**Product**
A hand-held, battery-driven eight-channel pipette for 10 to 300 µL. It fills or empties one column of a 96-well plate at a time.

**Who needs it and why**
Laboratory staff who fill plates for hours a day. Manual multichannel pipettes tire the thumb and give uneven volumes.

**Volume**
- 12,000 a year

**Must fit**
- 96-well plates and tip racks: eight channels at 9 mm pitch
- Disposable 300 µL tips: 52 mm long, 6.6 mm across the rim, mouth bore 5.2 mm narrowing by 0.07 mm per mm, pushed on 7 mm deep
- 5 V charging by micro-USB cable or in a charging stand

**Performance**
- Every channel within 5 µL at 300 µL and within 1 µL at 10 µL, checked by weighing water
- 300 µL drawn or dispensed within 2 s
- At least 30 µL of extra air to clear the last drop
- All eight tips seat with a push of no more than 60 N
- Tips are thrown off without hand effort
- The control pressed for each fill and dispense needs no more than 4 N
- 300 fill-and-dispense cycles on one charge

**Size and mass**
- No longer than 235 mm without tips
- No wider than the plate's 85 mm side at the row of tips
- Grip no more than 32 mm wide and 38 mm deep where the fingers close
- No more than 190 g
- The row of tips can be turned relative to the grip, for left- and right-handed users

**Cleaning**
- Everything near the sample bears 121 °C steam for 20 minutes, and dilute bleach on its outside
- No tools needed to make it ready for the autoclave
- The rest is wiped with 70% ethanol

## Design

**What the steam decides**

A lithium cell and a display won't survive 121 °C, so the instrument has to split. All that stands near the sample goes into a head that comes off; motor, cell and electronics stay in the handle. I join them with a hand-turned collar on an M20 x 1.5 thread, under four turns. It clamps a flange on the head's neck through a PTFE washer, so the head can swivel. Only a push crosses the joint: a round rod in the head bears on a slider in the handle, and nothing has to be coupled or lined up.

**One piston or eight**

A single 14 mm piston could feed all channels through a manifold, but one leaking tip would then spoil the other seven. Each channel gets its own piston, and one crossbar carries all eight.

At 9 mm pitch I can afford a 7 mm barrel. With a 5 mm bore it has 1 mm of wall, and 300 µL takes 300/19.6 = 15.3 mm of stroke. A 6 mm bore would leave 0.5 mm of wall and make every error of position count 1.44 times. Two more millimetres blow out 39 µL of air.

The crossbar must stay level, because the outer pistons sit 31.5 mm from its centre. It runs on two 2.5 mm ground shafts in brass bushes 26 mm long with at most 0.012 mm of play. The lean is then up to 31.5 x 0.012/26 = 0.015 mm, or 0.3 µL. Only the tight shaft needs so close a bush, but with two alike none can land on the wrong shaft. One shaft is tight in its seats and the other has 0.25 mm of room, so the pair can't bind. Two return springs lift the bar with at least 14 N against a seal drag that I estimate at 4 N greased and 9 N dry. They keep the rod on the slider.

**Seating eight tips, and throwing them off**

At 7 mm deep the tip's bore is 4.71 mm. A cone of 4.75 mm at the end with the same taper gives 0.04 mm of press. Rigid cones would leave a low tip loose, so each cylinder can retreat 1.5 mm against its own spring. The spring gives about 2.5 N at rest and 4.6 N at the stop (1.4 N/mm x 3.3 mm). A 45° flange brings the cylinder back to centre.

For ejection, a thumb lever would need its own linkage through the swivelling joint. Instead the motor drives on: after blow-out the crossbar meets two rods and pushes a bar down 5 mm. A tip is free after 0.04/0.07 = 0.6 mm, so I step the bar's sleeves by 0.3 mm from the outer pair inwards, and the peaks come two tips at a time. Return springs 23 N, dry seals 9 N, tips about 14 N and ejector springs 2 N make roughly 50 N.

**The drive, in a grip of 32 by 38 mm**

A No. 6-32 screw needs 50 x 1.5 x tan(4.8° + 7.9°) = 17 N mm at the nut for that load, at a friction of 0.12. Through 15 and 14 teeth that is 18 N mm at the motor. A small gear motor rated 25 N mm at 1.25 A does it, and the controller, which isn't in the model yet, has to limit the current there. The lead angle of 4.8° is below the friction angle of 7.9°, so the screw should hold its place by itself, and the controller brakes the motor as well.

With the motor in line above the screw, the motor would stand 18 mm higher and use most of the 25 mm that I have to spare. I put it beside the screw, 7.33 mm in front, and let the screw rise behind it. The screw can't turn, because its slider is keyed in the base; a brass nut turns round it between two ball bearings. From front to back the handle then holds display and board, motor, screw, and a 5 mm thick cell. A wall on the chassis keeps screw and cell apart, with 0.9 mm for the cell to swell.

On top sit a volume wheel and a button, both working one bought encoder with a push switch. Three soft keys and an eject key work sealed switches on the board. The middle soft key triggers each fill and dispense; the button only confirms the volume.

**Materials and processes**

At 12,000 a year, moulds are justified for nearly all plastic parts.

- Frame, neck, crossbar, pushrod, collar and ejector bar: PP-GF30, for steam and bleach. Ribs and cored bosses keep the walls even.
- Head shells: PP, in two halves closed by four screws.
- Cylinders: PVDF. Pistons: PEI, with the seal groove turned after moulding so that no flash crosses the seat. Lip seals: silicone.
- Covers, cap and keys: PC-ABS. Lens: PC. Wheel and button: acetal.
- Chassis and base: PA6-GF30, for the screw bosses and bearing seats.
- Pinion and slider: acetal, the slider moulded round the lead screw's hexagonal head.
- Nut, bushes and the sleeve nut under the button: turned brass, with the bushes' bores honed to 2.506 mm at most. Lead screw and ejector rods: cold-headed stainless wire. Piston clip: stamped spring steel.

Motor, encoder, bearings, switches, display, cell, home sensor, shafts, O-rings, E-clips and screws are bought.

**Putting it together**

The crossbar is built first, with pistons, clip, bushes, pushrod and seals. Washer and collar go over the neck and the yoke is screwed under it. Crossbar, upper comb, shafts and springs follow, then the cylinders one at a time over the greased seals, and the lower comb closes the frame. It holds all its springs before the shells go on. Ejector and shells come last.

In the handle, the motor goes on the chassis, then pinion, bearings, nut, base and screw. Sensor, encoder and board are wired, the covers snap together, and the cap is screwed down under the wheel. Keys and lens close the front. The head is screwed on, leak-tested and calibrated.

**Check against the brief**

- Eight channels, 9 mm pitch, 300 µL: met.
- Error at 300 and 10 µL: to be tested. Leaning from level costs 0.3 µL, and a bar that tips from one limit to the other costs 2 x 31.5 x 0.012/26 = 0.029 mm, or 0.6 µL. With 0.036 mm of play in the bushes, tipping would cost 1.7 µL and miss the 1 µL target. The play of the slider's keys and of the gears adds up to 0.4 µL on reversal, so the controller approaches each volume from the same side. Whether the bar slides freely in such close bushes is to be tested. If it sticks, shafts and bushes must be paired by size.
- 2 s: 20 rev/s x 15/14 x 0.794 = 17 mm/s unloaded, or 0.9 s. I estimate 1.2 s under load; to be tested.
- Extra air: met, 39 µL against 30.
- Tip seating: met, 8 x 4.6 + 9 = 46 N of the 60 N allowed, at the springs' stop with dry seals. Tightness is to be tested.
- Ejection: to be tested. The motor has the torque, 18 of 25 N mm, but the sleeves cover only 0.27 mm of the tip's rim all round, and the bar has 0.15 mm of side play each way. Should a tip slip past, the rods' 2.8 mm holes in the combs must be narrowed.
- 4 N click: to be tested. The encoder's push switch needs 5 N, 1 N too much for each fill and dispense, so the middle soft key triggers them: its switch needs 3.5 N, which leaves 4 - 3.5 = 0.5 N. The price is that the thumb has to come down from the top to the front. Switches vary, so whether the key always stays within 4 N is to be tested; if not, it needs a lighter switch.
- 300 cycles: 0.6 A for 2.7 s, blow-out included, is 0.45 mAh, so 135 of the cell's 300 mAh, with the rest for the display. To be tested.
- Charging by cable or stand: missed. The cover has an opening for a micro-USB plug and the cap has two contacts, but the model has no socket, charging circuit or stand. Still to be worked out are a socket on the board that the plug reaches through the cover's wall, a circuit that charges the cell from 5 V, and a stand that meets the two contacts.
- Length 210 of 235 mm, row 77 of 85 mm wide, grip 28 by 33 of 32 by 38 mm: met.
- Mass: not shown yet. I estimate 170 of 190 g, but controller, charging circuit and socket have still to be added.
- Swivel, and head off without tools: met.
- Steam and bleach: the materials are chosen for both, but the frame is under spring load in the autoclave, so its pitch after many cycles is to be tested. Combs that creep must be made thicker than 2 mm.
- Ethanol wiping: to be tested. The gaps round the keys aren't sealed; I rely on sealed switches and on varnish, which the board has yet to be given. If ethanol still does harm, the keys need a seal.

The seals also need fresh grease about every three months, and no filter guards the cones if someone overfills a tip. That stays open: either a filter in the cones is worked out, or the buyer, still to be asked, accepts filter tips.

design.py (build123d, millimetres) builds the pieces and their assembly, and ends with product, the parts list, where each made piece names the folder of its shop programs. Its other words: bodies: what moves as one, the first standing still; joins: how the copies of a body hold; joints: a tree, each at 0 in the pose drawn; holds_by: the pair that keeps a setting, or hand, or load; loose: taken away before the rest moves; stops: copies that meet at the end of a range; couples: gears, screws, belts and cables; followers: pushed along until they touch; springs: their two ends; cables: drawn only; order: each copy with the way it comes from, and how far; show: about six seconds of the product at work; stands: false if it is held, hung or bolted down; comes_out: pulls right out; yearly: how many are made in a year; spec: the ratings, loads, sizes and flows of such a product. Part 1 of 2:

FILE: design.py
"""Eight-channel electronic pipette, 10 to 300 µL. Heights count from the ends of the tips; the pistons stand at 300 µL."""
import math
from bisect import bisect
from functools import cache
from itertools import accumulate

from build123d import *


DRAFT, SHUT_OFF = 0.6, 3.5  # the second where a mould's halves shut on each other
LEAN = math.tan(math.radians(DRAFT))
UP, DOWN, FRONT, REAR = (0, 0, 1), (0, 0, -1), (0, -1, 0), (0, 1, 0)
ON_FLOOR = (Align.CENTER, Align.CENTER, Align.MIN)
SCREW, PILOT, CLEAR = 2.2, 1.8, 2.4  # tapping screws and their holes

# Channels: pitch 9, for wells 96
CHANNELS, PITCH, BORE = 8, 9, 5
CHANNEL_X = [(k - (CHANNELS - 1) / 2) * PITCH for k in range(CHANNELS)]
STROKE, BLOW_OUT, EJECT, SPARE = 15.3, 2, 5, 0.5  # 15.3 mm in a 5 mm bore is 300 µL
TRAVEL = STROKE + BLOW_OUT + EJECT

# Tip 200 on tip cone 200
TIP_L, TIP_MOUTH, TIP_COLLAR, SEAT = 52, 5.2, 11, 7
CONE_END, CONE_NOSE, TAPER, TAPER_L, RETREAT = 4.75, 0.6, 0.07, 10, 1.5
CONE_Z = TIP_L - SEAT

# Head
HEAD_W, HEAD_T, HEAD_R, HEAD_WALL = 77, 22, 6, 1.5
HEAD_Z, HEAD_CORNER_Z, HEAD_TOP = 60, 133, 135.5
SEAM_WALL = 1.25  # the shells' sides and top thicken from this at the seam
BULGE_Z, BULGE_H, BULGE_R = 100, 1.6, 18
PANEL_W, PANEL_H, PANEL_Z = 68, 9, 67
SHELL_SCREWS = [(x, z) for half, z in ((2 * PITCH, 93), (20, 130.5)) for x in (-half, half)]
SHELL_SCREW_Y, ROOM_T = HEAD_T / 2 - 3, HEAD_T - 2 * HEAD_WALL
BAR_Z, BAR_W, BAR_T = 57, 73, ROOM_T - 0.8
BAR_H, BAR_BOSS_H, BAR_WALL, BAR_ROOT_R = HEAD_Z + EJECT + 1.5 - BAR_Z, 6.5, 1.3, 0.8  # its rim never leaves the shells
SLEEVE_GAPS = [RETREAT + 0.5 + 0.3 * min(k, CHANNELS - 1 - k) for k in range(CHANNELS)]  # 0.5 to 1.4 over tips that are pushed home; two leave at a time

# Inside the head: yoke and combs are screwed together as a frame, whose posts and rods stand in the pockets between the cylinders
POCKET_Y = 6.2
GUIDES, LEGS, RODS = ([(s * k * PITCH, s * POCKET_Y) for s in (1, -1)] for k in (1, -1, -3))
POSTS = [(s * k * PITCH, s * POCKET_Y) for k in (0, 3) for s in (1, -1)]
LOWER_COMB_Z, UPPER_COMB_Z, COMB_T, POST_D, LEG_D, SPIGOT = 68.5, 84.5, 2, 4.8, 5.2, 0.8
SPIGOT_PLAY, SPIGOT_ROOM, ROOT_R = 0.04, 0.4, 0.6  # in a seat that locates; in one that gives way; at the roots of walls and posts
FLANGE_Z, FLANGE_R, FLANGE_H, BORE_Z, CYLINDER_TOP = LOWER_COMB_Z + COMB_T, 4.2, 1.5, 60.7, 87.5
BARREL_R, BARREL_TOP_R, BARREL_PLAY, MOUTH, LEAD_IN = 3.5, 3.42, 0.07, 6.1, 1.3
SEAL_Z, SEAL_H, SEAL_SEAT, SEAL_BORE, SQUEEZE = BORE_Z + TRAVEL + 1.3, 2, 2.2, 2, 0.16
CROSSBAR_Z, CROSSBAR_H, CROSSBAR_T, CLIP_T, STEM, STEM_NECK = 119, 8, 3, 0.5, 3, 2
PISTON_HEAD, CUSHION_BORE, CUSHION_CORD, CUSHION_ROOM = 1.2, 1.5, 1, 0.75  # an O-ring holds each piston down on the clip, without play
CLIP_SCREW_X = [k * PITCH for k in (-3, -1, 1, 3)]
ROD_D, ROD_HOLE, ROD_Z, ROD_TOP, RING_T = 2.5, 2.8, BAR_Z + 1.5, CROSSBAR_Z - STROKE - BLOW_OUT, 0.5
RINGS_Z = [UPPER_COMB_Z - RING_T, UPPER_COMB_Z + COMB_T + EJECT]
GUIDE_D, GUIDE_Z, GUIDE_L, BUSH_D, BUSH_L, BUSH_PLAY = 2.5, LOWER_COMB_Z + 1, 62, 4, 26, 0.006  # the bore's upper limit; an h6 shaft adds up to 0.006
GUIDE_SEATS = [GUIDE_D - 0.025, GUIDE_D + 0.25]  # one shaft is fast and keeps the crossbar square; the other floats, so that it cannot bind
YOKE_Z, YOKE_W, YOKE_T = CROSSBAR_Z + CROSSBAR_H + SPARE, 29, 3
NECK_D, NECK_Z, NECK_SCREW_Y, PUSHROD_D = 14, YOKE_Z + YOKE_T, 4.7, 4.5
# wire, outside, active coils, free length, fitted length
RETURN_SPRING = (0.6, 5.8, 37, 84, CROSSBAR_Z + CROSSBAR_T - FLANGE_Z)  # two lift the pistons with 14 N at least; eight seals drag 4 N greased, 9 N dry
CONE_SPRING = (0.7, 8.6, 3, 14.3, UPPER_COMB_Z - FLANGE_Z - FLANGE_H)
EJECTOR_SPRING = (0.3, 4, 14, 20, RINGS_Z[0] - FLANGE_Z)

# Coupling
COLLAR_D, COLLAR_Z, COLLAR_TOP, FLUTES = 23, 137, 146, 24
THREAD, THREAD_PITCH, LIP_Z, WASHER_T, BASE_Z, PILOT_D = 20, 1.5, 138.5, 0.5, 140.6, 13

# Drive: thread and gears run in PTFE grease
MODULE, PINION_TEETH, NUT_TEETH, BACKLASH, MESH_PLAY = 0.5, 15, 14, 0.06, 0.08
MOTOR_Y = -MODULE * (PINION_TEETH + NUT_TEETH) / 2 - MESH_PLAY
MOTOR_BOSS, BOSS_PLAY = 4, 0.05  # the gearbox's boss locates the motor in the deck
LEAD_D, LEAD, LEAD_BLANK, LEAD_L, HEX, HEX_H, HEX_Z = 3.5, 25.4 / 32, 3, 32.5, 5, 2, 1  # No. 6-32 UNC
SLIDER_Z, SLIDER_H, SLIDER_D, KEY_W, KEY_R = COLLAR_TOP + TRAVEL, 4, 10.2, 2.2, 6.5
BEARING_BORE, BEARING_D, BEARING_H, BEARING_Z = 5, 8, 2.5, 174.5
COLUMN_D, DECK_Z, DECK_TOP, BOLT_X = 13.8, 182.5, 186.7, 6.5
RAIL_X, RAIL_T, RAIL_FRONT, RAIL_REAR = 6.3, 1.8, -10.5, -2.8
MOTOR_W, MOTOR_T, MOTOR_L, MOTOR_SHAFT, MOTOR_FLAT, MOTOR_SHAFT_L, MOTOR_SCREW_X = 12, 10, 29, 3, 2.5, 9.3, 4.5
PINION_Z, PINION_H = 177.7, 4.5
SENSOR_W, SENSOR_H, SHIELD_Y, SHIELD_T, SHIELD_TOP = 8, 3.5, 2.15, 1, 207
DEGREES_A_MM = 360 / LEAD * NUT_TEETH / PINION_TEETH

# Handle: height, half width, depth to the front and to the rear of the seam, fullness at the front and the rear
SEAM_Y, WALL, HANDLE_Z, HANDLE_TOP, RIM_FALL = -3, 2.3, 147.5, 243, 5
HANDLE = [(147, 11.6, 9, 14.5, 2.3, 2.5), (160, 11.8, 12, 14.7, 3, 2.7), (178, 12.8, 16, 15, 4, 3.2), (194, 13.7, 17.6, 15.3, 4.5, 3.5),
          (208, 14.1, 18, 15.4, 4.5, 3.5), (222, 13.8, 18, 15.4, 4.5, 3.5), (232, 13.5, 18, 15.3, 4, 3.5), (238, 13.9, 18.9, 15.9, 3.2, 3.7),
          (244, 15.2, 21.2, 18, 2.7, 4)]
GRIP_Z = [174 + 8.5 * k for k in range(7)]
TAB_T, TAB_H, TAB_ROOM, TOP_TAB_X, CAP_GAP = 1.1, 0.9, 0.55, 13.3, 0.2  # the room over a tab takes the stub of its gate
SADDLE_T, SADDLE_Z, LEDGE_W = 1.4, 168, 8
SNAP_Z, SNAP_X, SNAP_LEAN, SNAP_W, SNAP_Y, BARB, REBATE = [175, 224], 12.4, 0.015, 4, 1.8, 0.55, 1.1
OVAL = [(0, 163), (2.6, 164.4), (5.4, 168.5), (8.6, 178), (10.9, 193), (11.6, 206), (10.8, 218.5), (8.5, 228.5), (5.6, 235.3), (2.8, 238.1), (0, 238.8)]
LENS_TOP, LENS_T, LENS_FLARE, KEYS_TOP, KEY_GAP, KEY_BACK, LEDGE_Y = 218.5, 1.2, 0.05, 227.7, 0.2, -18.4, -17.1
KEY_WELL_Y = -16.4  # the opening for the keys goes deep enough to clear the outer switches
SWITCHES = [(-6.8, 222.8, 90), (0, 222.8, 90), (6.8, 222.8, 90), (0, 231.7, 0)]  # x, z, turn
SWITCH_H, SWITCH_STEM, KEY_TRAVEL, KEY_PLAY = 4.5, 2.4, 0.25, 0.3
TONGUE_W, TONGUE_T, TONGUE_L, TONGUE_Y = 2.4, 1.2, 1.3, KEY_BACK + KEY_TRAVEL + KEY_PLAY
BOARD_Y, BOARD_T, BOARD_SCREWS = -13.7, 1, [(-7, 229.5), (7, 229.5)]
BOARD_PIN, BOARD_PIN_D = (RAIL_X + RAIL_T / 2, 193), 1.2
BOARD = [(7, 180), (8.6, 184), (9.8, 195), (9.8, 226), (9.6, 233), (9, 236.5)]
WIRE_PITCH, CELL_PLUG_X, CELL_PLUG_Z = 1.27, 8.5, 222
WIRE_HOLES = {"motor": (-8.3, 218.3, 2), "hall": (-5.2, 218.3, 4), "sensor": (1.4, 234.8, 3), "encoder": (-7.8, 234.8, 5), "contacts": (6.2, 234.8, 2)}  # first x, z, count
DISPLAY_W, DISPLAY_L, DISPLAY_T, DISPLAY_Z = 17.6, 31, 1.6, 201.3
USB_Z, USB_Y, USB_FACE = 204, BOARD_Y + 1.35, -11.7  # micro-USB B
CELL_W, CELL_T, CELL_L, CELL_Y, CELL_Z, GUARD_T = 16, 5, 42, 9.3, 213.5, 0.25

# Cap: its plan, its crown as (y, height, fall at the sides), and the underside of the finger hook
CAP = [(0, -23.3), (6, -22.6), (11, -19.3), (14, -13), (15.1, -3), (15.5, 4), (16.5, 11.5), (15, 17.5), (12, 24), (7.5, 30), (0, 32.5)]
CROWN = [(-26, 241.2, 3.5), (-19, 244.4, 4), (-12, 246.1, 3.4), (-5, 246.7, 2.2), (2, 247, 1.4), (9, 247, 0.6), (16, 246.1, 0.5), (23, 242.4, 0.8), (29, 236.4, 1), (35, 227.5, 1)]
HOOK = [(26, 235.5), (33, 225.5)]
CONTACT_X, CONTACT_Y, CONTACT_Z, CONTACT_D, CONTACT_L = 16.3, 11.5, 244.8, 1.4, 8
WHEEL_Y, WHEEL_D, WHEEL_Z, WHEEL_TOP, NOTCHES = -5, 22, 245.7, 252, 12
BUTTON_D, BUTTON_Z, BUTTON_TOP, CLICK = 16, 249, 255, 0.5
RIB_W, RIB_GRIP = 2, 1.6
ENCODER_Z, ENCODER_BUSH, ENCODER_PITCH, ENCODER_BUSH_L, ENCODER_SHAFT, ENCODER_FLAT, ENCODER_L = 238.8, 7, 0.75, 5, 6, 4.5, 15
ENCODER_H, ENCODER_PINS, ENCODER_PIN_L = 6.5, [(-2.5, 7), (-2.5, -7.5), (0, -7.5), (2.5, -7.5), (2.5, 7)], 10
SHELF_TOP, HUB_D, HUB_TOP = 240.2, 11.4, 247
CAP_SCREWS, CAP_SCREW_Z = [(-8.6, MOTOR_Y), (8.6, MOTOR_Y)], 243.6  # under the wheel
SLEEVE_D, SLEEVE_L, SLEEVE_RIM, SLEEVE_RIM_T, SPANNER_D, SPANNER_X = 9, HUB_TOP - SHELF_TOP - 0.4, 13.2, 1, 1.2, 5.5


def revolved(*outline):
    """A solid of revolution about z, from (radius, height) corners."""
    return Solid.revolve(Face(Wire.make_polygon([(r, 0, z) for r, z in outline])), 360, Axis.Z)


def rod(d, length, at=(0, 0, 0), way=UP):
    return Solid.make_cylinder(d / 2, length, Plane(at, z_dir=way))


def post(d, length, at, way=UP):
    """A boss or a core pin with draft, d across at its root."""
    return Solid.make_cone(d / 2, d / 2 - LEAN * length, length, Plane(at, z_dir=way))


def box(xs, ys, zs):
    return Solid.make_box(*(abs(b - a) for a, b in (xs, ys, zs)), Plane((min(xs), min(ys), min(zs))))


def across(*outline):
    """A side view, from (y, z) corners, drawn right across the product."""
    return Solid.extrude(Face(Wire.make_polygon([(-50, y, z) for y, z in outline])), (100, 0, 0))


def mirrored(half):
    """A smooth closed outline from its right half."""
    return Face(Wire([Edge.make_spline([Vector(p) for p in half + [(-x, y) for x, y in half[-2:0:-1]]], periodic=True)]))


def gear(teeth):
    """The outline of an involute spur gear, with a tooth on +x."""
    pitch, pressure = MODULE * teeth / 2, math.radians(20)
    base, tip, root = pitch * math.cos(pressure), pitch + MODULE, pitch - 1.25 * MODULE
    involute = lambda r: math.tan(a := math.acos(min(base / r, 1))) - a
    half = lambda r: (math.pi * MODULE / 2 - BACKLASH) / pitch / 2 + involute(pitch) - involute(r)
    radii = [base + (tip - base) * (k / 4) ** 1.5 for k in range(5)]
    edges = []
    for k in range(teeth):
        at = lambda r, side, k=k: Vector(r, 0).rotate(Axis.Z, 360 * k / teeth + side * math.degrees(half(r)))
        edges += [Edge.make_line(at(root, -1), at(base, -1)), Edge.make_spline([at(r, -1) for r in radii]), Edge.make_line(at(tip, -1), at(tip, 1)),
                  Edge.make_spline([at(r, 1) for r in radii[::-1]]), Edge.make_line(at(base, 1), at(root, 1)), Edge.make_line(at(root, 1), at(root, -1, k + 1))]
    return Face(Wire(edges))


def d_shaft(d, flat, length, z):
    """A shaft with its flat toward +y."""
    return rod(d, length, (0, 0, z)) - box((-d, d), (flat - d / 2, d), (z - 1, z + length + 1))


# ---------------------------------------------------------------- handle

def handle_row(z):
    """The handle's sizes at a height, on smooth curves through its rows."""
    k = min(max(bisect([row[0] for row in HANDLE], z) - 1, 0), len(HANDLE) - 2)
    before, a, b, after = (HANDLE[min(max(i, 0), len(HANDLE) - 1)] for i in range(k - 1, k + 3))
    step = b[0] - a[0]
    t = (z - a[0]) / step
    return [(1 + 2 * t) * (1 - t) ** 2 * q + t * t * (3 - 2 * t) * r + step * t * (1 - t) * ((1 - t) * (r - p) / (b[0] - before[0]) - t * (s - q) / (after[0] - a[0]))
            for p, q, r, s in zip(before[1:], a[1:], b[1:], after[1:])]


@cache
def handle(side, wall=0):
    """The front (-1) or rear (1) half of the handle; with a wall, the room under it, which reaches past the seam."""
    sections = []
    for i in range(25):
        z = HANDLE[0][0] + (HANDLE[-1][0] - HANDLE[0][0]) * i / 24 + wall / 10 * (i / 12 - 1)
        half, *rest = handle_row(z)
        half, depth, n = half - wall, rest[side > 0] - wall, rest[2 + (side > 0)]
        lean, fine = depth / 40, []
        for k in range(401):
            cos, rise = math.cos(k * math.pi / 400), math.sin(k * math.pi / 400) ** (2 / n) if 0 < k < 400 else 0
            fine.append(Vector((half - lean * rise) * math.copysign(abs(cos) ** (2 / n), cos), SEAM_Y + side * depth * rise, z))
        run = [0, *accumulate((b - a).length for a, b in zip(fine, fine[1:]))]
        spots = [(bisect(run, s := run[-1] * k / 14) - 1, s) for k in range(1, 14)]
        points = [fine[0], *(fine[j] + (fine[j + 1] - fine[j]) * ((s - run[j]) / (run[j + 1] - run[j])) for j, s in spots), fine[-1]]
        ways = [Vector(-lean, way * side * depth, 0).normalized() * (run[-1] / 14) for way in (1, -1)]
        past = [p - Vector(0, side * wall, 0) for p in (fine[-1], fine[0])] if wall else []
        sections.append(Wire([Edge.make_spline(points, ways, parameters=list(range(15)), scale=False), *Wire.make_polygon([fine[-1], *past, fine[0]], close=False).edges()]))
    return Solid.make_loft(sections)


def cover_span(side):
    """A cover's length, from the base to the cap; both ends have draft."""
    fall = math.tan(math.radians(RIM_FALL)) if side < 0 else LEAN
    return across(*[(SEAM_Y + side * y, HANDLE_Z + LEAN * y) for y in (-5, 30)], *[(SEAM_Y + side * y, HANDLE_TOP - CAP_GAP - fall * y) for y in (30, -5)])


def seam_lip(outside, inside, height, past):
    """The strips along both sides of the seam that lie between two depths under the skin."""
    heights = [152 - past, *range(156, 230, 6), 232 + past]
    a, b = ([Vector(handle_row(z)[0] - depth, SEAM_Y, z) for z in heights] for depth in (outside, inside))
    strip = Solid.extrude(Face(Wire([Edge.make_spline(a), Edge.make_line(a[-1], b[-1]), Edge.make_spline(b[::-1]), Edge.make_line(b[0], a[0])])), (0, -height, 0))
    return [strip, strip.mirror(Plane.YZ)]


def by_seam(low, high, *section):
    """A block on each side of the seam, from (depth inside the snaps' groove, distance in front of the seam) corners."""
    end = lambda s, z: Wire.make_polygon([(s * (SNAP_X - SNAP_LEAN * (HANDLE_TOP - z) - depth), SEAM_Y - y, z) for depth, y in section])
    return [Solid.make_loft([end(s, low), end(s, high)], ruled=True) for s in (-1, 1)]


def snaps(width, *section):
    return [block for z in SNAP_Z for block in by_seam(z - width / 2, z + width / 2, *section)]


def snap_grooves(start=-1):
    """They take the rear cover's tongues, and widen toward the top"""
    low, high, deep = SNAP_Z[0] - SNAP_W / 2 - 1.8, HANDLE_TOP + 15, SNAP_Y + 1.5
    drafted = across((0, low), (SEAM_Y - deep, low), (SEAM_Y - deep - LEAN * (high - low), high), (0, high))
    return [groove & drafted for groove in by_seam(low, high, (0, start), (0, 6), (3, 6), (3, start))]


def snap_windows():
    return snaps(SNAP_W + 0.4, (-20, 0), (-20, SNAP_Y), (1.6, SNAP_Y), (1.6, 0))


def saddles(side):
    """Two ribs close on the base's column, and the lower one wedges under its ledge"""
    ribs = [across((side * 3.1, z), (side * 3.1, z + SADDLE_T), (side * 20, z + SADDLE_T + 17 * LEAN), (side * 20, z - 17 * LEAN)) for z in (HANDLE_Z, SADDLE_Z)]
    return [(rib & handle(side, WALL - 0.5) & cover_span(side)) - post(COLUMN_D, 30, (0, 0, HANDLE_Z)) for rib in ribs]


def cover_tabs(side):
    """Two tabs go up into the cap"""
    return [box((x - TAB_T / 2, x + TAB_T / 2), (SEAM_Y, SEAM_Y + side * 2.8), (HANDLE_TOP - 1.5, HANDLE_TOP + TAB_H)) for x in (-TOP_TAB_X, TOP_TAB_X)]


def skin_y(x, z):
    half, depth, _, n, _ = handle_row(z)
    return SEAM_Y - depth * (1 - (x / half) ** n) ** (1 / n)


def oval(gap, z0, z1, back=LEDGE_Y, flare=0):
    """The oval that lens and keys share, less a gap, between two heights. Flared sides meet the skin without a feather edge."""
    (_, low), (_, high) = OVAL[0], OVAL[-1]
    outline = lambda y: mirrored([(max(x - gap, 0) * (1 + flare * (skin_y(x, z) - y)), z + gap * (low + high - 2 * z) / (high - low)) for x, z in OVAL])
    prism = Solid.make_loft([Plane.XZ.offset(-y) * outline(y).outer_wire() for y in (-11, -24)])
    return prism & across((back, 250), (back, 180), (back + 5, 160), (-40, 160), (-40, 250)) & box((-20, 20), (-40, 0), (z0, z1))


def usb_port():
    """The opening for a micro-USB B plug, in a recess that takes the plug's body"""
    return box((-30, -10), (USB_Y - 1.6, USB_Y + 1.6), (USB_Z - 4.1, USB_Z + 4.1)) + box((-30, USB_FACE), (USB_Y - 4.5, USB_Y + 4.5), (USB_Z - 5.6, USB_Z + 5.6))


def make_front_cover():
    with BuildPart() as cover:
        add(handle(-1))
        add(cover_span(-1), mode=Mode.INTERSECT)
        add(handle(-1, WALL), mode=Mode.SUBTRACT)
        add(oval(0, 0, LENS_TOP, flare=LENS_FLARE) - handle(-1, LENS_T), mode=Mode.SUBTRACT)
        add(oval(0, LENS_TOP - KEY_GAP, HANDLE_TOP, KEY_WELL_Y), mode=Mode.SUBTRACT)
        low = DISPLAY_Z - DISPLAY_L / 2 - 1
        with BuildSketch(Plane.XZ.offset(-BOARD_Y)):  # the window for the display and the keys' tongues
            with Locations((0, (low + LENS_TOP + 1) / 2)):
                RectangleRounded(DISPLAY_W + 0.4, LENS_TOP + 1 - low, 0.5)
        extrude(amount=15, mode=Mode.SUBTRACT)
        with BuildSketch(Plane.XZ.offset(3 - USB_Y)):  # the floor of the plug's recess
            with Locations((USB_FACE + 0.15, USB_Z)):
                Rectangle(2.1, 13.6)
        extrude(amount=-9.2, taper=DRAFT)
        add(cover_tabs(-1) + saddles(-1))
        add(seam_lip(REBATE, WALL + 1, 1.5, 2), mode=Mode.SUBTRACT)
        add(snap_grooves(), mode=Mode.SUBTRACT)
        add(snaps(SNAP_W, (-0.9, 0.2), (0, 0.2), (BARB, SNAP_Y - 0.5), (BARB, SNAP_Y), (-0.9, SNAP_Y)))  # barbs for the tongues
        add(usb_port(), mode=Mode.SUBTRACT)
    return cover.part


def make_rear_cover():
    with BuildPart() as cover:
        add(handle(1))
        add(cover_span(1), mode=Mode.INTERSECT)
        grooves = [across((1.5, z + 0.3), (1.5, z - 0.3), (15, z - 1.8), (15, z + 0.8)) - handle(1, 0.7) for z in GRIP_Z]
        add(grooves, mode=Mode.SUBTRACT)
        bed = box((-CELL_W / 2, CELL_W / 2), (CELL_Y, 15), (CELL_Z - CELL_L / 2, CELL_Z + CELL_L / 2))  # a flat for the cell
        roots = snaps(SNAP_W + 3, (-3, 3), (1.3, 3), (1.3, 0), (1.5, -15), (-3, -15))
        add(handle(1, WALL) - bed - roots, mode=Mode.SUBTRACT)
        add(seam_lip(REBATE + 0.08, WALL - 0.05, 1.3, 0))
        add(snaps(SNAP_W + 3, (0.1, 0), (0.1, SNAP_Y + 1.2), (1.3, SNAP_Y + 1.2), (1.3, 0)))  # tongues
        add(snap_windows(), mode=Mode.SUBTRACT)
        add(cover_tabs(1) + saddles(1))
    return cover.part


def make_lens():
    with BuildPart() as lens:
        add(handle(-1))
        add(oval(0.15, 0, LENS_TOP - KEY_GAP, flare=LENS_FLARE), mode=Mode.INTERSECT)
        add(handle(-1, LENS_T - 0.05), mode=Mode.SUBTRACT)
    return lens.part


def key_tongue(k):
    """The lens traps the soft keys by their tongues, and the middle key traps the eject key"""
    x = 0.76 * SWITCHES[k][0]
    xs = (x - TONGUE_W / 2, x + TONGUE_W / 2)
    if k < 3:
        return box(xs, (KEY_BACK + 0.25 - TONGUE_T, KEY_BACK + 0.25), (LENS_TOP - TONGUE_L, LENS_TOP + 1.4))
    root = (KEYS_TOP + KEY_GAP, KEYS_TOP + KEY_GAP + 1.2)
    return box(xs, (TONGUE_Y, TONGUE_Y + TONGUE_T), (KEYS_TOP - TONGUE_L, root[1])) + box(xs, (KEY_BACK - 0.5, TONGUE_Y), root)


def make_key(k):
    """The left, middle and right soft key (0 to 2), each with a pip, and the ribbed eject key (3)."""
    x, z, _ = SWITCHES[k]
    stem_y = BOARD_Y - BOARD_T - SWITCH_H
    with BuildPart() as key:
        add(handle(-1))
        add(oval(KEY_PLAY, *((LENS_TOP + KEY_GAP, KEYS_TOP - KEY_GAP) if k < 3 else (KEYS_TOP + KEY_GAP, HANDLE_TOP)), KEY_BACK), mode=Mode.INTERSECT)
        if k < 3:
            lines = [(-15, -15), (-3.7, -3.1), (3.7, 3.1), (15, 15)]  # between the keys: x below and above
            (a, b), (c, d) = lines[k:k + 2]
            with BuildSketch(Plane.XZ):
                Polygon((a + KEY_GAP, LENS_TOP), (c - KEY_GAP, LENS_TOP), (d - KEY_GAP, KEYS_TOP), (b + KEY_GAP, KEYS_TOP), align=None)
            extrude(amount=30, mode=Mode.INTERSECT)
        with BuildSketch(Plane.XZ.offset(-stem_y + 0.5)):
            with Locations((x, z - (1.2 if k < 3 else 0))):
                with GridLocations(0, 1.7, 1, 1 if k < 3 else 3):
                    SlotOverall(1.6 if k < 3 else 3.8, 1 if k < 3 else 0.7)
        add(extrude(amount=5, mode=Mode.PRIVATE) & handle(-1, -0.3))
        add(key_tongue(k))
        add(rod(SWITCH_STEM + 2, 1, (x, KEY_BACK + 0.7, z), FRONT))
        add(rod(SWITCH_STEM - 0.1, 3, (x, stem_y, z), REAR), mode=Mode.SUBTRACT)
    return key.part


def under_cap():
    """All that lies under the cap: the covers' rims, then the hollow of the finger hook."""
    front, seam, rear = (-50, HANDLE_TOP - (SEAM_Y + 50) * math.tan(math.radians(RIM_FALL))), (SEAM_Y, HANDLE_TOP), (15, HANDLE_TOP - (15 - SEAM_Y) * LEAN)
    with BuildPart() as under:
        with BuildSketch(Plane.YZ):
            with BuildLine():
                Polyline(HOOK[1], (50, HOOK[1][1]), (50, 200), (-50, 200), front, seam, rear)
                Spline(rear, *HOOK, tangents=[(1, -0.1), (0.5, -1)])
            make_face()
        extrude(amount=50, both=True)
    return under.part


def cap_pockets():
    """For the covers' tabs and the contacts' wires"""
    low = HANDLE_TOP - 3
    return [box((-10, 10), (8.5, 13), (low, CONTACT_Z + 0.9)),
            *[box((x - TAB_T / 2 - 0.1, x + TAB_T / 2 + 0.1), (SEAM_Y - 2.85, SEAM_Y + 2.85), (low, HANDLE_TOP + TAB_H + TAB_ROOM)) for x in (-TOP_TAB_X, TOP_TAB_X)]]


def contact_holes():
    return [rod(CONTACT_D - 0.012, CONTACT_X - 10, (s * 10, CONTACT_Y, CONTACT_Z), (s, 0, 0)) + rod(2.6, 30, (s * CONTACT_X, CONTACT_Y, CONTACT_Z), (s, 0, 0)) for s in (-1, 1)]


def make_cap():
    with BuildPart() as cap:
        for y, top, fall in CROWN:
            with BuildSketch(Plane.XZ.offset(-y)):
                with BuildLine():
                    ThreePointArc((-18, top - fall), (0, top), (18, top - fall))
                    Polyline((18, top - fall), (18, 215), (-18, 215), (-18, top - fall))
                make_face()
        loft()
        plans = [Pos(0, 0, HANDLE_TOP + h) * mirrored([(x * (1 - h / 500), y * (1 - h / 500)) for x, y in CAP]).outer_wire() for h in (-20, 7)]
        add(Solid.make_loft(plans), mode=Mode.INTERSECT)
        fillet([e for e in max(cap.faces().filter_by(lambda f: f.normal_at().Z > 0.5), key=lambda f: f.area).edges()], 0.8)
        add(under_cap(), mode=Mode.SUBTRACT)
        add(rod(WHEEL_D + 0.6, 5, (0, WHEEL_Y, WHEEL_Z - 0.15)), mode=Mode.SUBTRACT)
        add(rod(HUB_D, HUB_TOP - SHELF_TOP, (0, WHEEL_Y, SHELF_TOP)))  # this hub stands on the chassis, and the wheel runs on it
        with BuildSketch(Plane.XY.offset(SHELF_TOP)):  # a pad for two screws into the chassis
            with Locations((0, MOTOR_Y)):
                SlotCenterToCenter(math.dist(*CAP_SCREWS), 5.6)
        extrude(amount=CAP_SCREW_Z - SHELF_TOP, taper=-1)
        add(post(SLEEVE_D + 0.35, HUB_TOP - SHELF_TOP, (0, WHEEL_Y, SHELF_TOP)), mode=Mode.SUBTRACT)
        add([rod(d, 6, (x, y, z)) for x, y in CAP_SCREWS for d, z in ((CLEAR, SHELF_TOP), (4.4, CAP_SCREW_Z))], mode=Mode.SUBTRACT)
        add(cap_pockets() + contact_holes(), mode=Mode.SUBTRACT)
    return cap.part


def contact_outline():
    """Its lead is soldered to the thin tail before it is pressed in"""
    r = CONTACT_D / 2
    return [(0, -CONTACT_L), (r - 0.25, -CONTACT_L), (r - 0.25, 1.5 - CONTACT_L), (r, 2 - CONTACT_L), (r, 0), (1.2, 0), (1.2, 1.1), (0.8, 1.6), (0, 1.6)]


def make_contact():
    with BuildPart() as contact:
        add(revolved(*contact_outline()))
    return contact.part


def make_wheel():
    r, h, bore, floor = WHEEL_D / 2, WHEEL_TOP - WHEEL_Z, BUTTON_D / 2 + 0.2, HUB_TOP - WHEEL_Z - 0.15
    with BuildPart() as wheel:
        add(revolved((HUB_D / 2 + 0.15, 0), (r, 0), (r - 0.2, h), (bore + 0.1, h), (bore, floor), (HUB_D / 2 + 0.15, floor)))
        fillet(wheel.edges().group_by(Axis.Z)[-1].sort_by(SortBy.LENGTH)[-1], 1.4)
        with PolarLocations(r + 0.3, NOTCHES, 15):
            with Locations((0, 0, h - 3.5)):
                Cone(0.6, 1.2, 4, align=ON_FLOOR, mode=Mode.SUBTRACT)
        with BuildSketch(Plane.XY.offset(floor)):  # ribs that turn the button
            with PolarLocations(bore - 0.1, 3, 60):
                Rectangle(1.8, RIB_W)
        extrude(amount=BUTTON_Z + RIB_GRIP - WHEEL_Z - floor, taper=DRAFT)
    return wheel.part


def make_button():
    r, h, ceiling = BUTTON_D / 2, BUTTON_TOP - BUTTON_Z, ENCODER_Z + ENCODER_L - BUTTON_Z
    with BuildPart() as button:
        with BuildSketch(Plane.XZ):
            with BuildLine():
                Polyline((0, h), (0, ceiling), (r - 2.3, ceiling), (r - 1.3, ceiling - 1), (r - 1.2, 0), (r, 0), (r - 0.1, h - 0.5))
                TangentArc((0, h), (r - 0.1, h - 0.5), tangent=(1, 0))
            make_face()
        revolve(axis=Axis.Z)
        fillet(button.edges().filter_by(GeomType.CIRCLE).filter_by_position(Axis.Z, h - 0.51, h - 0.49), 0.8)
        add(rod(ENCODER_SHAFT + 2.2, 3, (0, 0, ceiling), DOWN))
        add(d_shaft(ENCODER_SHAFT - 0.1, ENCODER_FLAT - 0.08, 3, ceiling - 3), mode=Mode.SUBTRACT)
        with PolarLocations(r, 3, 60):  # notches for the wheel's ribs
            Box(4, RIB_W + 0.25, RIB_GRIP + 2 * CLICK, align=ON_FLOOR, mode=Mode.SUBTRACT)
    return button.part


def make_sleeve_nut():
    """It draws the encoder up under the chassis's shelf, and its rim keeps the wheel on; a pin spanner turns it"""
    with BuildPart() as nut:
        add([rod(SLEEVE_D, SLEEVE_L), rod(SLEEVE_RIM, SLEEVE_RIM_T, (0, 0, SLEEVE_L))])
        add(rod(ENCODER_BUSH, SLEEVE_L + SLEEVE_RIM_T), mode=Mode.SUBTRACT)
        add([rod(SPANNER_D, SLEEVE_RIM_T, (s * SPANNER_X, 0, SLEEVE_L)) for s in (-1, 1)], mode=Mode.SUBTRACT)
    return nut.part


def make_cell_guard():
    """A film that keeps the encoder's pins and the leads off the cell"""
    with BuildPart() as guard:
        with BuildSketch():
            RectangleRounded(CELL_W - 1, CELL_L, 2)
        extrude(amount=GUARD_T)
    return guard.part


def make_board():
    with BuildPart() as board:
        with BuildSketch():
            Polygon(*BOARD, *[(-x, z) for x, z in BOARD[::-1]], align=None)
            with Locations(*BOARD_SCREWS):
                Circle(CLEAR / 2, mode=Mode.SUBTRACT)
            with Locations(BOARD_PIN):
                Circle(BOARD_PIN_D / 2 + 0.05, mode=Mode.SUBTRACT)
        extrude(amount=BOARD_T)
    return board.part


# ---------------------------------------------------------------- drive

def deck_holes():
    """Bearing seat, motor boss and screws: all drawn from below."""
    deck = DECK_TOP - DECK_Z + 1
    return [rod(BEARING_D - 0.02, BEARING_H, (0, 0, DECK_Z)), rod(BEARING_D - 1.2, deck, (0, 0, DECK_Z)), rod(MOTOR_BOSS + BOSS_PLAY, deck, (0, MOTOR_Y, DECK_Z)),
            *[hole for s in (-1, 1) for hole in (rod(CLEAR, deck, (s * BOLT_X, 0, DECK_Z)), rod(1.8, deck, (s * MOTOR_SCREW_X, MOTOR_Y, DECK_Z)),
                                                 rod(3.5, BEARING_H, (s * MOTOR_SCREW_X, MOTOR_Y, DECK_Z)))]]


def cap_screw_holes():
    return [rod(PILOT, 6.8, (x, y, SHELF_TOP), DOWN) for x, y in CAP_SCREWS]


def make_shield():
    """A channel round the lead screw keeps the cell off it. It stands on a bridge over the home sensor, and the motor backs it."""
    bridge, half = DECK_TOP + SENSOR_H + 0.1, SENSOR_W / 2 + 0.05
    with BuildPart() as shield:
        add(box((-half - 1.3, half + 1.3), (SHIELD_Y + 0.3, 5), (DECK_TOP - 1, bridge + 1.2)) - box((-half, half), (0, 6), (DECK_TOP - 1, bridge)))
        with BuildSketch(Plane.XY.offset(bridge)):
            front, rear, inside = MOTOR_Y + MOTOR_T / 2 + 0.15, SHIELD_Y + SHIELD_T, LEAD_D / 2 + 0.5
            wall = [(inside, SHIELD_Y), (inside + 0.1, front), (inside + SHIELD_T + 0.1, front), (inside + SHIELD_T + 0.2, SHIELD_Y), (half + 1.3, SHIELD_Y), (half + 1.3, rear)]
            Polygon(*wall, *[(-x, y) for x, y in wall[::-1]], align=None)
        extrude(amount=SHIELD_TOP - bridge)
    return shield.part


def make_chassis():
    parting, outer = Plane.XZ.offset(-MOTOR_Y), RAIL_X + RAIL_T
    with BuildPart() as chassis:
        with BuildSketch(Plane.XY.offset(DECK_Z)):
            Polygon((-9.1, MOTOR_Y - 5), (9.1, MOTOR_Y - 5), (9.3, MOTOR_Y), (8.7, 2.3), (5.4, 5.6), (-5.4, 5.6), (-8.7, 2.3), (-9.3, MOTOR_Y), align=None)
        extrude(amount=DECK_TOP - DECK_Z)
        behind = MOTOR_Y + MOTOR_T / 2  # the deck has draft behind the motor's seat
        add(across((behind, DECK_TOP), (behind + 10, DECK_TOP - 10 * LEAN), (behind + 10, DECK_TOP + 1)), mode=Mode.SUBTRACT)
        for y in (RAIL_FRONT, RAIL_REAR):
            with BuildSketch(parting):
                with Locations(*[(s * (RAIL_X + RAIL_T / 2), (DECK_Z + SHELF_TOP) / 2) for s in (-1, 1)]):
                    Rectangle(RAIL_T, SHELF_TOP - DECK_Z - 1)
            extrude(amount=MOTOR_Y - y, taper=DRAFT)
        add(box((-outer, outer), (RAIL_FRONT, -1.5), (ENCODER_Z, SHELF_TOP)))  # the shelf that encoder and cap are clamped to
        with BuildSketch(Plane.XY.offset(ENCODER_Z)):
            with Locations((0, WHEEL_Y)):
                Circle(ENCODER_BUSH / 2 + 0.1)
                Polygon((-ENCODER_BUSH / 2 - 0.1, 0), (ENCODER_BUSH / 2 + 0.1, 0), (ENCODER_BUSH / 2 + 0.3, 5), (-ENCODER_BUSH / 2 - 0.3, 5), align=None)
        extrude(amount=5, mode=Mode.SUBTRACT)
        for x, z in BOARD_SCREWS:
            add(post(2 * SCREW + 0.2, MOTOR_Y - BOARD_Y, (x, MOTOR_Y, z), FRONT))
            add(box((x, 0.7 * x), (MOTOR_Y - 3, MOTOR_Y + 0.8), (z, ENCODER_Z - ENCODER_H - 0.1)))  # a ledge holds the encoder until its nut is on
            add(rod(PILOT, 6, (x, BOARD_Y, z), REAR), mode=Mode.SUBTRACT)
        x, z = BOARD_PIN
        with BuildSketch(Plane.XZ.offset(-RAIL_FRONT)):  # rests for the board; a pin on one takes the push of the plug
            with Locations((-x, z), (x, z)):
                Rectangle(1.5, 3)
        extrude(amount=RAIL_FRONT - BOARD_Y, taper=DRAFT)
        add(rod(BOARD_PIN_D, BOARD_T - 0.1, (x, BOARD_Y, z), FRONT))
        add([make_shield(), *[rod(2 * SCREW, 7.8, (x, y, SHELF_TOP), DOWN) for x, y in CAP_SCREWS]])
        add(deck_holes() + cap_screw_holes(), mode=Mode.SUBTRACT)
    return chassis.part


def make_base():
    seat_top, ceiling = BEARING_Z + BEARING_H, SLIDER_Z + SLIDER_H + SPARE
    with BuildPart() as base:
        add(revolved((0, BASE_Z), (THREAD / 2 - 0.6, BASE_Z), (THREAD / 2, BASE_Z + 0.6), (THREAD / 2, COLLAR_TOP + 0.2), (10.9, COLLAR_TOP + 0.2), (10.9, HANDLE_Z), (0, HANDLE_Z)))
        add(post(COLUMN_D, seat_top - HANDLE_Z, (0, 0, HANDLE_Z)))
        r, ledge = COLUMN_D / 2, HANDLE_Z + SADDLE_T + 0.04  # the covers' feet wedge under this ledge
        add(revolved((0, ledge), (r, ledge), (r + 1.8, ledge + 0.2), (r + 1.8, ledge + 1.5), (0, ledge + 1.5)) & box((-LEDGE_W / 2, LEDGE_W / 2), (-10, 10), (0, DECK_Z)))
        with BuildSketch(Plane.XY.offset(HANDLE_Z)):
            SlotCenterToCenter(2 * BOLT_X, 5.2)
        extrude(amount=DECK_Z - HANDLE_Z, taper=DRAFT)
        add(post(MODULE * (NUT_TEETH + 2) + 0.5, DECK_Z - seat_top, (0, 0, DECK_Z), DOWN), mode=Mode.SUBTRACT)
        add(rod(BEARING_D + 0.03, BEARING_H + 0.3, (0, 0, BEARING_Z - 0.3)), mode=Mode.SUBTRACT)  # the lower bearing floats, and centres the base as it is screwed on
        add(rod(MOTOR_SHAFT + 1.2, 1, (0, MOTOR_Y, seat_top - 1)), mode=Mode.SUBTRACT)
        add(rod(BEARING_D - 1.2, 5, (0, 0, ceiling - 1)), mode=Mode.SUBTRACT)
        add(post(PILOT_D + 0.25, COLLAR_TOP + 0.2 - BASE_Z, (0, 0, BASE_Z)), mode=Mode.SUBTRACT)
        add(post(SLIDER_D + 0.9, ceiling - BASE_Z, (0, 0, BASE_Z)), mode=Mode.SUBTRACT)
        with BuildSketch(Plane.XY.offset(BASE_Z)):  # keyways for the slider
            Rectangle(2 * KEY_R + 1.1, KEY_W + 0.85)
        extrude(amount=ceiling - BASE_Z, taper=DRAFT, mode=Mode.SUBTRACT)
        add([rod(PILOT, 6.5, (s * BOLT_X, 0, DECK_Z), DOWN) for s in (-1, 1)], mode=Mode.SUBTRACT)
    return base.part


def make_pinion():
    with BuildPart() as pinion:
        with BuildSketch():
            add(gear(PINION_TEETH), rotation=90)
        extrude(amount=PINION_H)
        add(d_shaft(MOTOR_SHAFT - 0.04, MOTOR_FLAT - 0.04, PINION_H, 0), mode=Mode.SUBTRACT)
    return pinion.part


NUT_L, NUT_SHOULDER = DECK_Z + BEARING_H - BEARING_Z, 5.7


def make_nut():
    with BuildPart() as nut:
        Cylinder(BEARING_BORE / 2 + 0.003, NUT_L, align=ON_FLOOR)
        chamfer(nut.edges().filter_by(GeomType.CIRCLE), 0.2)
        add(rod(NUT_SHOULDER, NUT_L - 2 * BEARING_H, (0, 0, BEARING_H)))
        with BuildSketch(Plane.XY.offset(BEARING_H + 0.5)):
            add(gear(NUT_TEETH))
        extrude(amount=NUT_L - 2 * BEARING_H - 1)
        add(rod(LEAD_D, NUT_L), mode=Mode.SUBTRACT)
    return nut.part


def make_lead_screw():
    with BuildPart() as screw:
        add([rod(LEAD_BLANK, 1, (0, 0, HEX_H)), rod(LEAD_D, LEAD_L - 1, (0, 0, HEX_H + 1))])
        with BuildSketch():
            RegularPolygon(HEX / 2, 6, major_radius=False)
        extrude(amount=HEX_H)
    return screw.part


def make_slider():
    """Moulded round the lead screw's head."""
    with BuildPart() as slider:
        with BuildSketch():
            Circle(SLIDER_D / 2)
            Rectangle(2 * KEY_R, KEY_W)
        extrude(amount=SLIDER_H, taper=DRAFT)
        add(Pos(0, 0, HEX_Z) * make_lead_screw(), mode=Mode.SUBTRACT)
    return slider.part


# ---------------------------------------------------------------- head

def make_collar():
    r, h, lip = COLLAR_D / 2, COLLAR_TOP - COLLAR_Z, LIP_Z - COLLAR_Z
    with BuildPart() as collar:
        add(revolved((NECK_D / 2 + 0.2, 0), (r - 0.1, 0), (r + 0.1, h), (THREAD / 2, h), (THREAD / 2, lip), (NECK_D / 2 + 0.2, lip)))
        fillet(collar.edges().group_by(Axis.Z)[0].sort_by(SortBy.LENGTH)[-1], 1)
        with PolarLocations(r + 0.6, FLUTES, 7.5):
            Cone(0.9, 0.7, h - 3, align=ON_FLOOR, mode=Mode.SUBTRACT)
    return collar.part


def make_neck():
    """The collar clamps its flange. Two of the six holes in its foot take the yoke's screws, the others core it out"""
    r, bore, flange = NECK_D / 2, PUSHROD_D / 2 + 0.3, LIP_Z + WASHER_T
    with BuildPart() as neck:
        add(revolved((bore + 0.1, NECK_Z), (r - 0.09, NECK_Z), (r, flange), (9.1, flange), (9.1, BASE_Z), (PILOT_D / 2, BASE_Z), (PILOT_D / 2 - 0.06, COLLAR_TOP),
                     (4.6, COLLAR_TOP), (4.5, flange + 0.5), (bore, flange + 0.5)))
        with PolarLocations(NECK_SCREW_Y, 6, 90):
            add(post(PILOT + 0.05, 7.2, (0, 0, NECK_Z)), mode=Mode.SUBTRACT)
    return neck.part


LEG_L = YOKE_Z - UPPER_COMB_Z - COMB_T + SPIGOT


def make_yoke():
    """The top of the frame: it is screwed under the neck, holds the guide shafts, and stands on the upper comb"""
    shaft = GUIDE_Z + GUIDE_L + 0.1 - YOKE_Z
    with BuildPart() as yoke:
        with BuildSketch():
            RectangleRounded(YOKE_W, ROOM_T - 0.1, 0.5)
            Circle(PUSHROD_D / 2 + 0.4, mode=Mode.SUBTRACT)
            with Locations((0, -NECK_SCREW_Y), (0, NECK_SCREW_Y)):
                Circle(CLEAR / 2, mode=Mode.SUBTRACT)
        extrude(amount=YOKE_T)
        for x, y in LEGS:
            add(post(LEG_D, LEG_L, (x, y, 0), DOWN))
            add([post(PILOT + 0.08, 9, (x, y, -LEG_L)), post(2.8, 28, (x, y, YOKE_T), DOWN)], mode=Mode.SUBTRACT)
        for (x, y), seat in zip(GUIDES, GUIDE_SEATS):
            add(rod(GUIDE_D + 2.6, shaft + 1, (x, y, 0)))
            add(rod(seat, shaft, (x, y, 0)), mode=Mode.SUBTRACT)
    return yoke.part


def shell_body(wall):
    """The front half of the head's housing; with a wall, the room under it, whose sides lean as far as the core must at the open end."""
    rim, past, taper = (SEAM_WALL, 5, SHUT_OFF) if wall else (0, 0, DRAFT)
    half, depth = HEAD_W / 2 - rim, HEAD_T / 2 - wall
    with BuildPart() as body:
        with BuildSketch(Plane.XZ):
            with BuildLine():
                ThreePointArc((-half, HEAD_CORNER_Z - rim), (0, HEAD_TOP - rim), (half, HEAD_CORNER_Z - rim))
                Polyline((half, HEAD_CORNER_Z - rim), (half, HEAD_Z - past), (-half, HEAD_Z - past), (-half, HEAD_CORNER_Z - rim))
            make_face()
        extrude(amount=depth, taper=taper)
        fillet(body.faces().sort_by(Axis.Y)[0].edges().filter_by(Axis.Z), HEAD_R - wall)
        if not wall:
            fillet(body.faces().sort_by(Axis.Z)[-1].edges().filter_by(lambda e: e.center().Y < -0.1), 1.2)
        rise = Vector(0, -BULGE_H, HEAD_TOP - BULGE_Z)
        bulge = rod(2 * (BULGE_R - wall), rise.length + 5, Vector(0, BULGE_R - HEAD_T / 2, BULGE_Z) - rise.normalized() * 3, rise)
        add(bulge & box((-9, 9), (-15, 1.3 - depth), (BULGE_Z - 2, HEAD_TOP - 0.5 - wall)))
    return body.part


def shell_rib(x, low, high):
    """Its chamfers lead the frame in"""
    wall = -ROOM_T / 2
    side = [(wall - 1, low), (wall + 2, low), (wall + 3, low + 0.8), (wall + 3, high - 0.8), (wall + 2, high), (wall - 1, high)]
    return across(*side) & box((x - 0.5, x + 0.5), (-HEAD_T, 0), (low, high))


def make_shell(front):
    """Both shells are drawn as the front one; the rear one is turned round in the assembly."""
    inner = ROOM_T / 2
    with BuildPart() as shell:
        add(shell_body(0))
        add(shell_body(HEAD_WALL), mode=Mode.SUBTRACT)
        add(rod(NECK_D - 0.05, 10, (0, 0, NECK_Z)), mode=Mode.SUBTRACT)
        for pitches, spans in (((0.5, 2, 3.5), [(UPPER_COMB_Z - 5, UPPER_COMB_Z - 0.15), (UPPER_COMB_Z + COMB_T, UPPER_COMB_Z + 8)]),
                               ((0.5, 1.5), [(YOKE_Z - 6, YOKE_Z), (NECK_Z, HEAD_TOP - 0.7)])):
            add([shell_rib(s * k * PITCH, *span) for s in (-1, 1) for k in pitches for span in spans])
        with BuildSketch(Plane.XZ.offset(inner + 1)):  # screw bosses
            with Locations(*SHELL_SCREWS):
                Circle(2.6)
            with Locations(*[(x, z + 1.7) for x, z in SHELL_SCREWS[2:]]):
                Rectangle(4, 3.4)
        extrude(amount=-inner - 1, taper=DRAFT)
        for x, z in SHELL_SCREWS:
            if front:
                add(post(PILOT + 0.08, 9, (x, 0, z), FRONT), mode=Mode.SUBTRACT)
            else:
                add(post(6.6, 3.3, (x, -inner - 0.3, z), REAR))
                add([post(CLEAR + 0.15, HEAD_T, (x, 0, z), FRONT), rod(4.5, 5, (x, -SHELL_SCREW_Y, z), FRONT)], mode=Mode.SUBTRACT)
        if front:
            with BuildSketch(Plane.XZ.offset(HEAD_T / 2)):
                with Locations((0, PANEL_Z)):
                    SlotOverall(PANEL_W, PANEL_H)
                with Locations((0, PANEL_Z + 0.5)):
                    SlotOverall(PANEL_W - 2, PANEL_H - 2.2, mode=Mode.SUBTRACT)
            extrude(amount=-0.4, mode=Mode.SUBTRACT)
    return shell.part


def comb_plate():
    with BuildPart() as plate:
        with BuildSketch():
            RectangleRounded(HEAD_W - 2 * HEAD_WALL - 0.4, ROOM_T - 0.1, HEAD_R - HEAD_WALL)
            with Locations(*RODS):
                Circle(ROD_HOLE / 2, mode=Mode.SUBTRACT)
        extrude(amount=COMB_T)
    return plate.part


def spigot_seat(d, length, x, y, room=(0, 0)):
    """A recess for the end of a post, and the hole for its screw; both give way by that room along x and y."""
    with BuildPart() as seat:
        for wide, z in ((d - 2 * LEAN * (length - SPIGOT) + SPIGOT_PLAY, COMB_T - SPIGOT), (CLEAR, 0)):
            with BuildSketch(Plane((x, y, z))):
                if room[0] > room[1]:
                    SlotOverall(wide + room[0], wide + room[1])
                else:
                    Circle((wide + room[0]) / 2)
            extrude(amount=COMB_T - z)
    return seat.part


POST_L, STOP_Z = UPPER_COMB_Z - FLANGE_Z + SPIGOT, CYLINDER_TOP + RETREAT - UPPER_COMB_Z


def make_upper_comb():
    """It guides and stops the cylinders' tops, and its posts carry the lower comb"""
    guide, throat = BARREL_TOP_R + BARREL_PLAY, MOUTH / 2 - 0.1
    ring = 2 * guide + 2.3
    with BuildPart() as comb:
        add(comb_plate())
        for x in CHANNEL_X:
            add(post(ring, STOP_Z + 1.2 - COMB_T, (x, 0, COMB_T)))
        add([post(POST_D, POST_L, (x, y, 0), DOWN) for x, y in POSTS])
        for z, d in ((COMB_T, ring), (0, POST_D)):
            fillet(comb.edges().filter_by(GeomType.CIRCLE).filter_by_position(Axis.Z, z - 0.01, z + 0.01).filter_by(lambda e: math.isclose(e.radius, d / 2)), ROOT_R)
        with Locations(*[(x, 0) for x in CHANNEL_X]):
            add(revolved((0, 0), (guide + 0.3, 0), (guide + 0.03, 0.4), (guide - 0.01, STOP_Z), (throat, STOP_Z), (throat, STOP_Z + 0.5), (guide, STOP_Z + 1.2), (0, STOP_Z + 1.2)), mode=Mode.SUBTRACT)
        with BuildSketch():  # notches for the return springs
            with Locations(*[(x, 1.5 * y) for x, y in GUIDES]):
                SlotCenterToCenter(POCKET_Y, RETURN_SPRING[1] + 0.5, rotation=90)
        extrude(amount=STOP_Z + 2, mode=Mode.SUBTRACT)
        add([post(PILOT + 0.08, 9, (x, y, -POST_L)) for x, y in POSTS], mode=Mode.SUBTRACT)
        for x, y in LEGS:
            add(spigot_seat(LEG_D, LEG_L, x, y), mode=Mode.SUBTRACT)
    return comb.part

def make_lower_comb():
    """Its conical seats centre the cylinders; the guide shafts and the return springs stand on it"""
    guide = BARREL_R + BARREL_PLAY
    with BuildPart() as comb:
        add(comb_plate())
        with BuildSketch():  # ribs, broken at the screws
            with Locations((0, -guide - 0.65), (0, guide + 0.65)):
                Rectangle(2 * CHANNEL_X[-1] + 4, 1.1)
            with Locations(*POSTS):
                Rectangle(5.2, 6, mode=Mode.SUBTRACT)
        extrude(amount=-4, taper=DRAFT)
        with Locations(*[(x, 0) for x in CHANNEL_X]):
            add(revolved((0, 0), (guide, 0), (guide, COMB_T + guide - FLANGE_R), (FLANGE_R, COMB_T), (0, COMB_T)), mode=Mode.SUBTRACT)
        for (x, y), seat in zip(GUIDES, GUIDE_SEATS):
            add(post(RETURN_SPRING[1] - 2 * RETURN_SPRING[0] - 0.1, 5, (x, y, COMB_T)))
            add(rod(seat, 8, (x, y, GUIDE_Z - LOWER_COMB_Z)), mode=Mode.SUBTRACT)
        centred, slotted, free = (0, 0), (SPIGOT_ROOM, 0), (SPIGOT_ROOM, SPIGOT_ROOM)  # a round seat and a slot in line with it set the combs to each other
        for (x, y), room in zip(POSTS, (centred, free, slotted, free)):
            add(spigot_seat(POST_D, POST_L, x, y, room), mode=Mode.SUBTRACT)
    return comb.part


def make_cylinder():
    """Tip cone 200 below, with a nose that finds the tip; the piston's bore above, with a funnel for the seal."""
    flange, floor, top, end = FLANGE_Z - CONE_Z, BORE_Z - CONE_Z, CYLINDER_TOP - CONE_Z, CONE_END / 2
    with BuildPart() as cylinder:
        add(revolved((1.1, 0), (end - CONE_NOSE, 0), (end + TAPER * CONE_NOSE / 2, CONE_NOSE), (end + TAPER * TAPER_L / 2, TAPER_L), (2.8, floor - 1.9), (BARREL_R - 0.1, floor - 0.9),
                     (BARREL_R, flange + BARREL_R - FLANGE_R), (FLANGE_R, flange), (FLANGE_R, flange + FLANGE_H), (BARREL_TOP_R + 0.16, flange + FLANGE_H), (BARREL_TOP_R, top),
                     (MOUTH / 2, top), (BORE / 2, top - LEAD_IN), (BORE / 2, floor), (1.4, floor - 0.6)))
    return cylinder.part


GROOVE_H = SEAL_H - 0.1


def make_piston(stock=0):
    """Its origin is under the seal. The groove is moulded with stock and turned, so that no flash crosses the seat"""
    clip, groove, low, high = CROSSBAR_Z - SEAL_Z, SEAL_SEAT / 2 + stock, stock, GROOVE_H - stock
    with BuildPart() as piston:
        add(revolved((0, -1), (1.3, -1), (1.6, -0.6), (1.6, low), (groove, low), (groove, high), (2.3, high), (2.3, SEAL_H + 1), (STEM / 2, SEAL_H + 1.8),
                     (STEM / 2, clip - CLIP_T - 0.3), (STEM_NECK / 2, clip - CLIP_T - 0.3), (STEM_NECK / 2, clip), (1.8, clip), (1.8, clip + PISTON_HEAD), (0, clip + PISTON_HEAD)))
    return piston.part


def make_seal():
    """Drawn as moulded: its hub is stretched onto the piston, and the bore bends its thin, greased lip in"""
    bore, lip = SEAL_BORE / 2, BORE / 2 + SQUEEZE
    with BuildPart() as seal:
        add(revolved((bore, 0), (1.6, 0), (1.65, 1.2), (1.8, 1.2), (lip - 0.6, 0.3), (lip, 0.3), (lip, 0.55), (2.45, 0.8), (2.3, 1.4), (2.2, SEAL_H), (bore, SEAL_H)))
    return seal.part


def make_crossbar():
    """Two low ears strike the ejector rods; two high ones hold the bushes and bear on the return springs"""
    with BuildPart() as bar:
        with BuildSketch():
            SlotCenterToCenter(2 * CHANNEL_X[-1], 6.2)
            with Locations(*[(x, y / 2) for x, y in RODS]):
                SlotCenterToCenter(POCKET_Y, 4.6, rotation=90)
        extrude(amount=CROSSBAR_T)
        with BuildSketch(Plane.XY.offset(CROSSBAR_T)):
            Rectangle(2 * CLIP_SCREW_X[-1], 3)
            with Locations(*[(x, 0) for x in [0, *CLIP_SCREW_X]]):
                Circle(SCREW + 0.1)
            with Locations(*[(x, y / 2) for x, y in GUIDES]):
                Rectangle(3, POCKET_Y)
            with Locations(*GUIDES):
                Circle(BUSH_D / 2 + 1)
        extrude(amount=CROSSBAR_H - CROSSBAR_T, taper=DRAFT)
        add([rod(3.75, PISTON_HEAD + CUSHION_ROOM, (x, 0, 0)) for x in CHANNEL_X] + [post(PILOT + 0.08, CROSSBAR_H, (x, 0, 0)) for x in CLIP_SCREW_X], mode=Mode.SUBTRACT)
        add([rod(CLEAR, CROSSBAR_H), *[rod(BUSH_D - 0.04, CROSSBAR_H, (x, y, 0)) for x, y in GUIDES]], mode=Mode.SUBTRACT)
    return bar.part


CLIP_L, CLIP_W, CLIP_SLOT = 2 * CHANNEL_X[-1] + 6, 5.8, STEM_NECK + 0.3


def make_piston_clip():
    """Its slots take the necks of the pistons"""
    with BuildPart() as clip:
        with BuildSketch():
            RectangleRounded(CLIP_L, CLIP_W, 0.5)
            with Locations(*[(x, -CLIP_W / 2) for x in CHANNEL_X]):
                SlotCenterToCenter(CLIP_W, CLIP_SLOT, rotation=90, mode=Mode.SUBTRACT)
            with Locations(*[(x, 0) for x in [0, *CLIP_SCREW_X]]):
                Circle(CLEAR / 2, mode=Mode.SUBTRACT)
        extrude(amount=CLIP_T)
    return clip.part
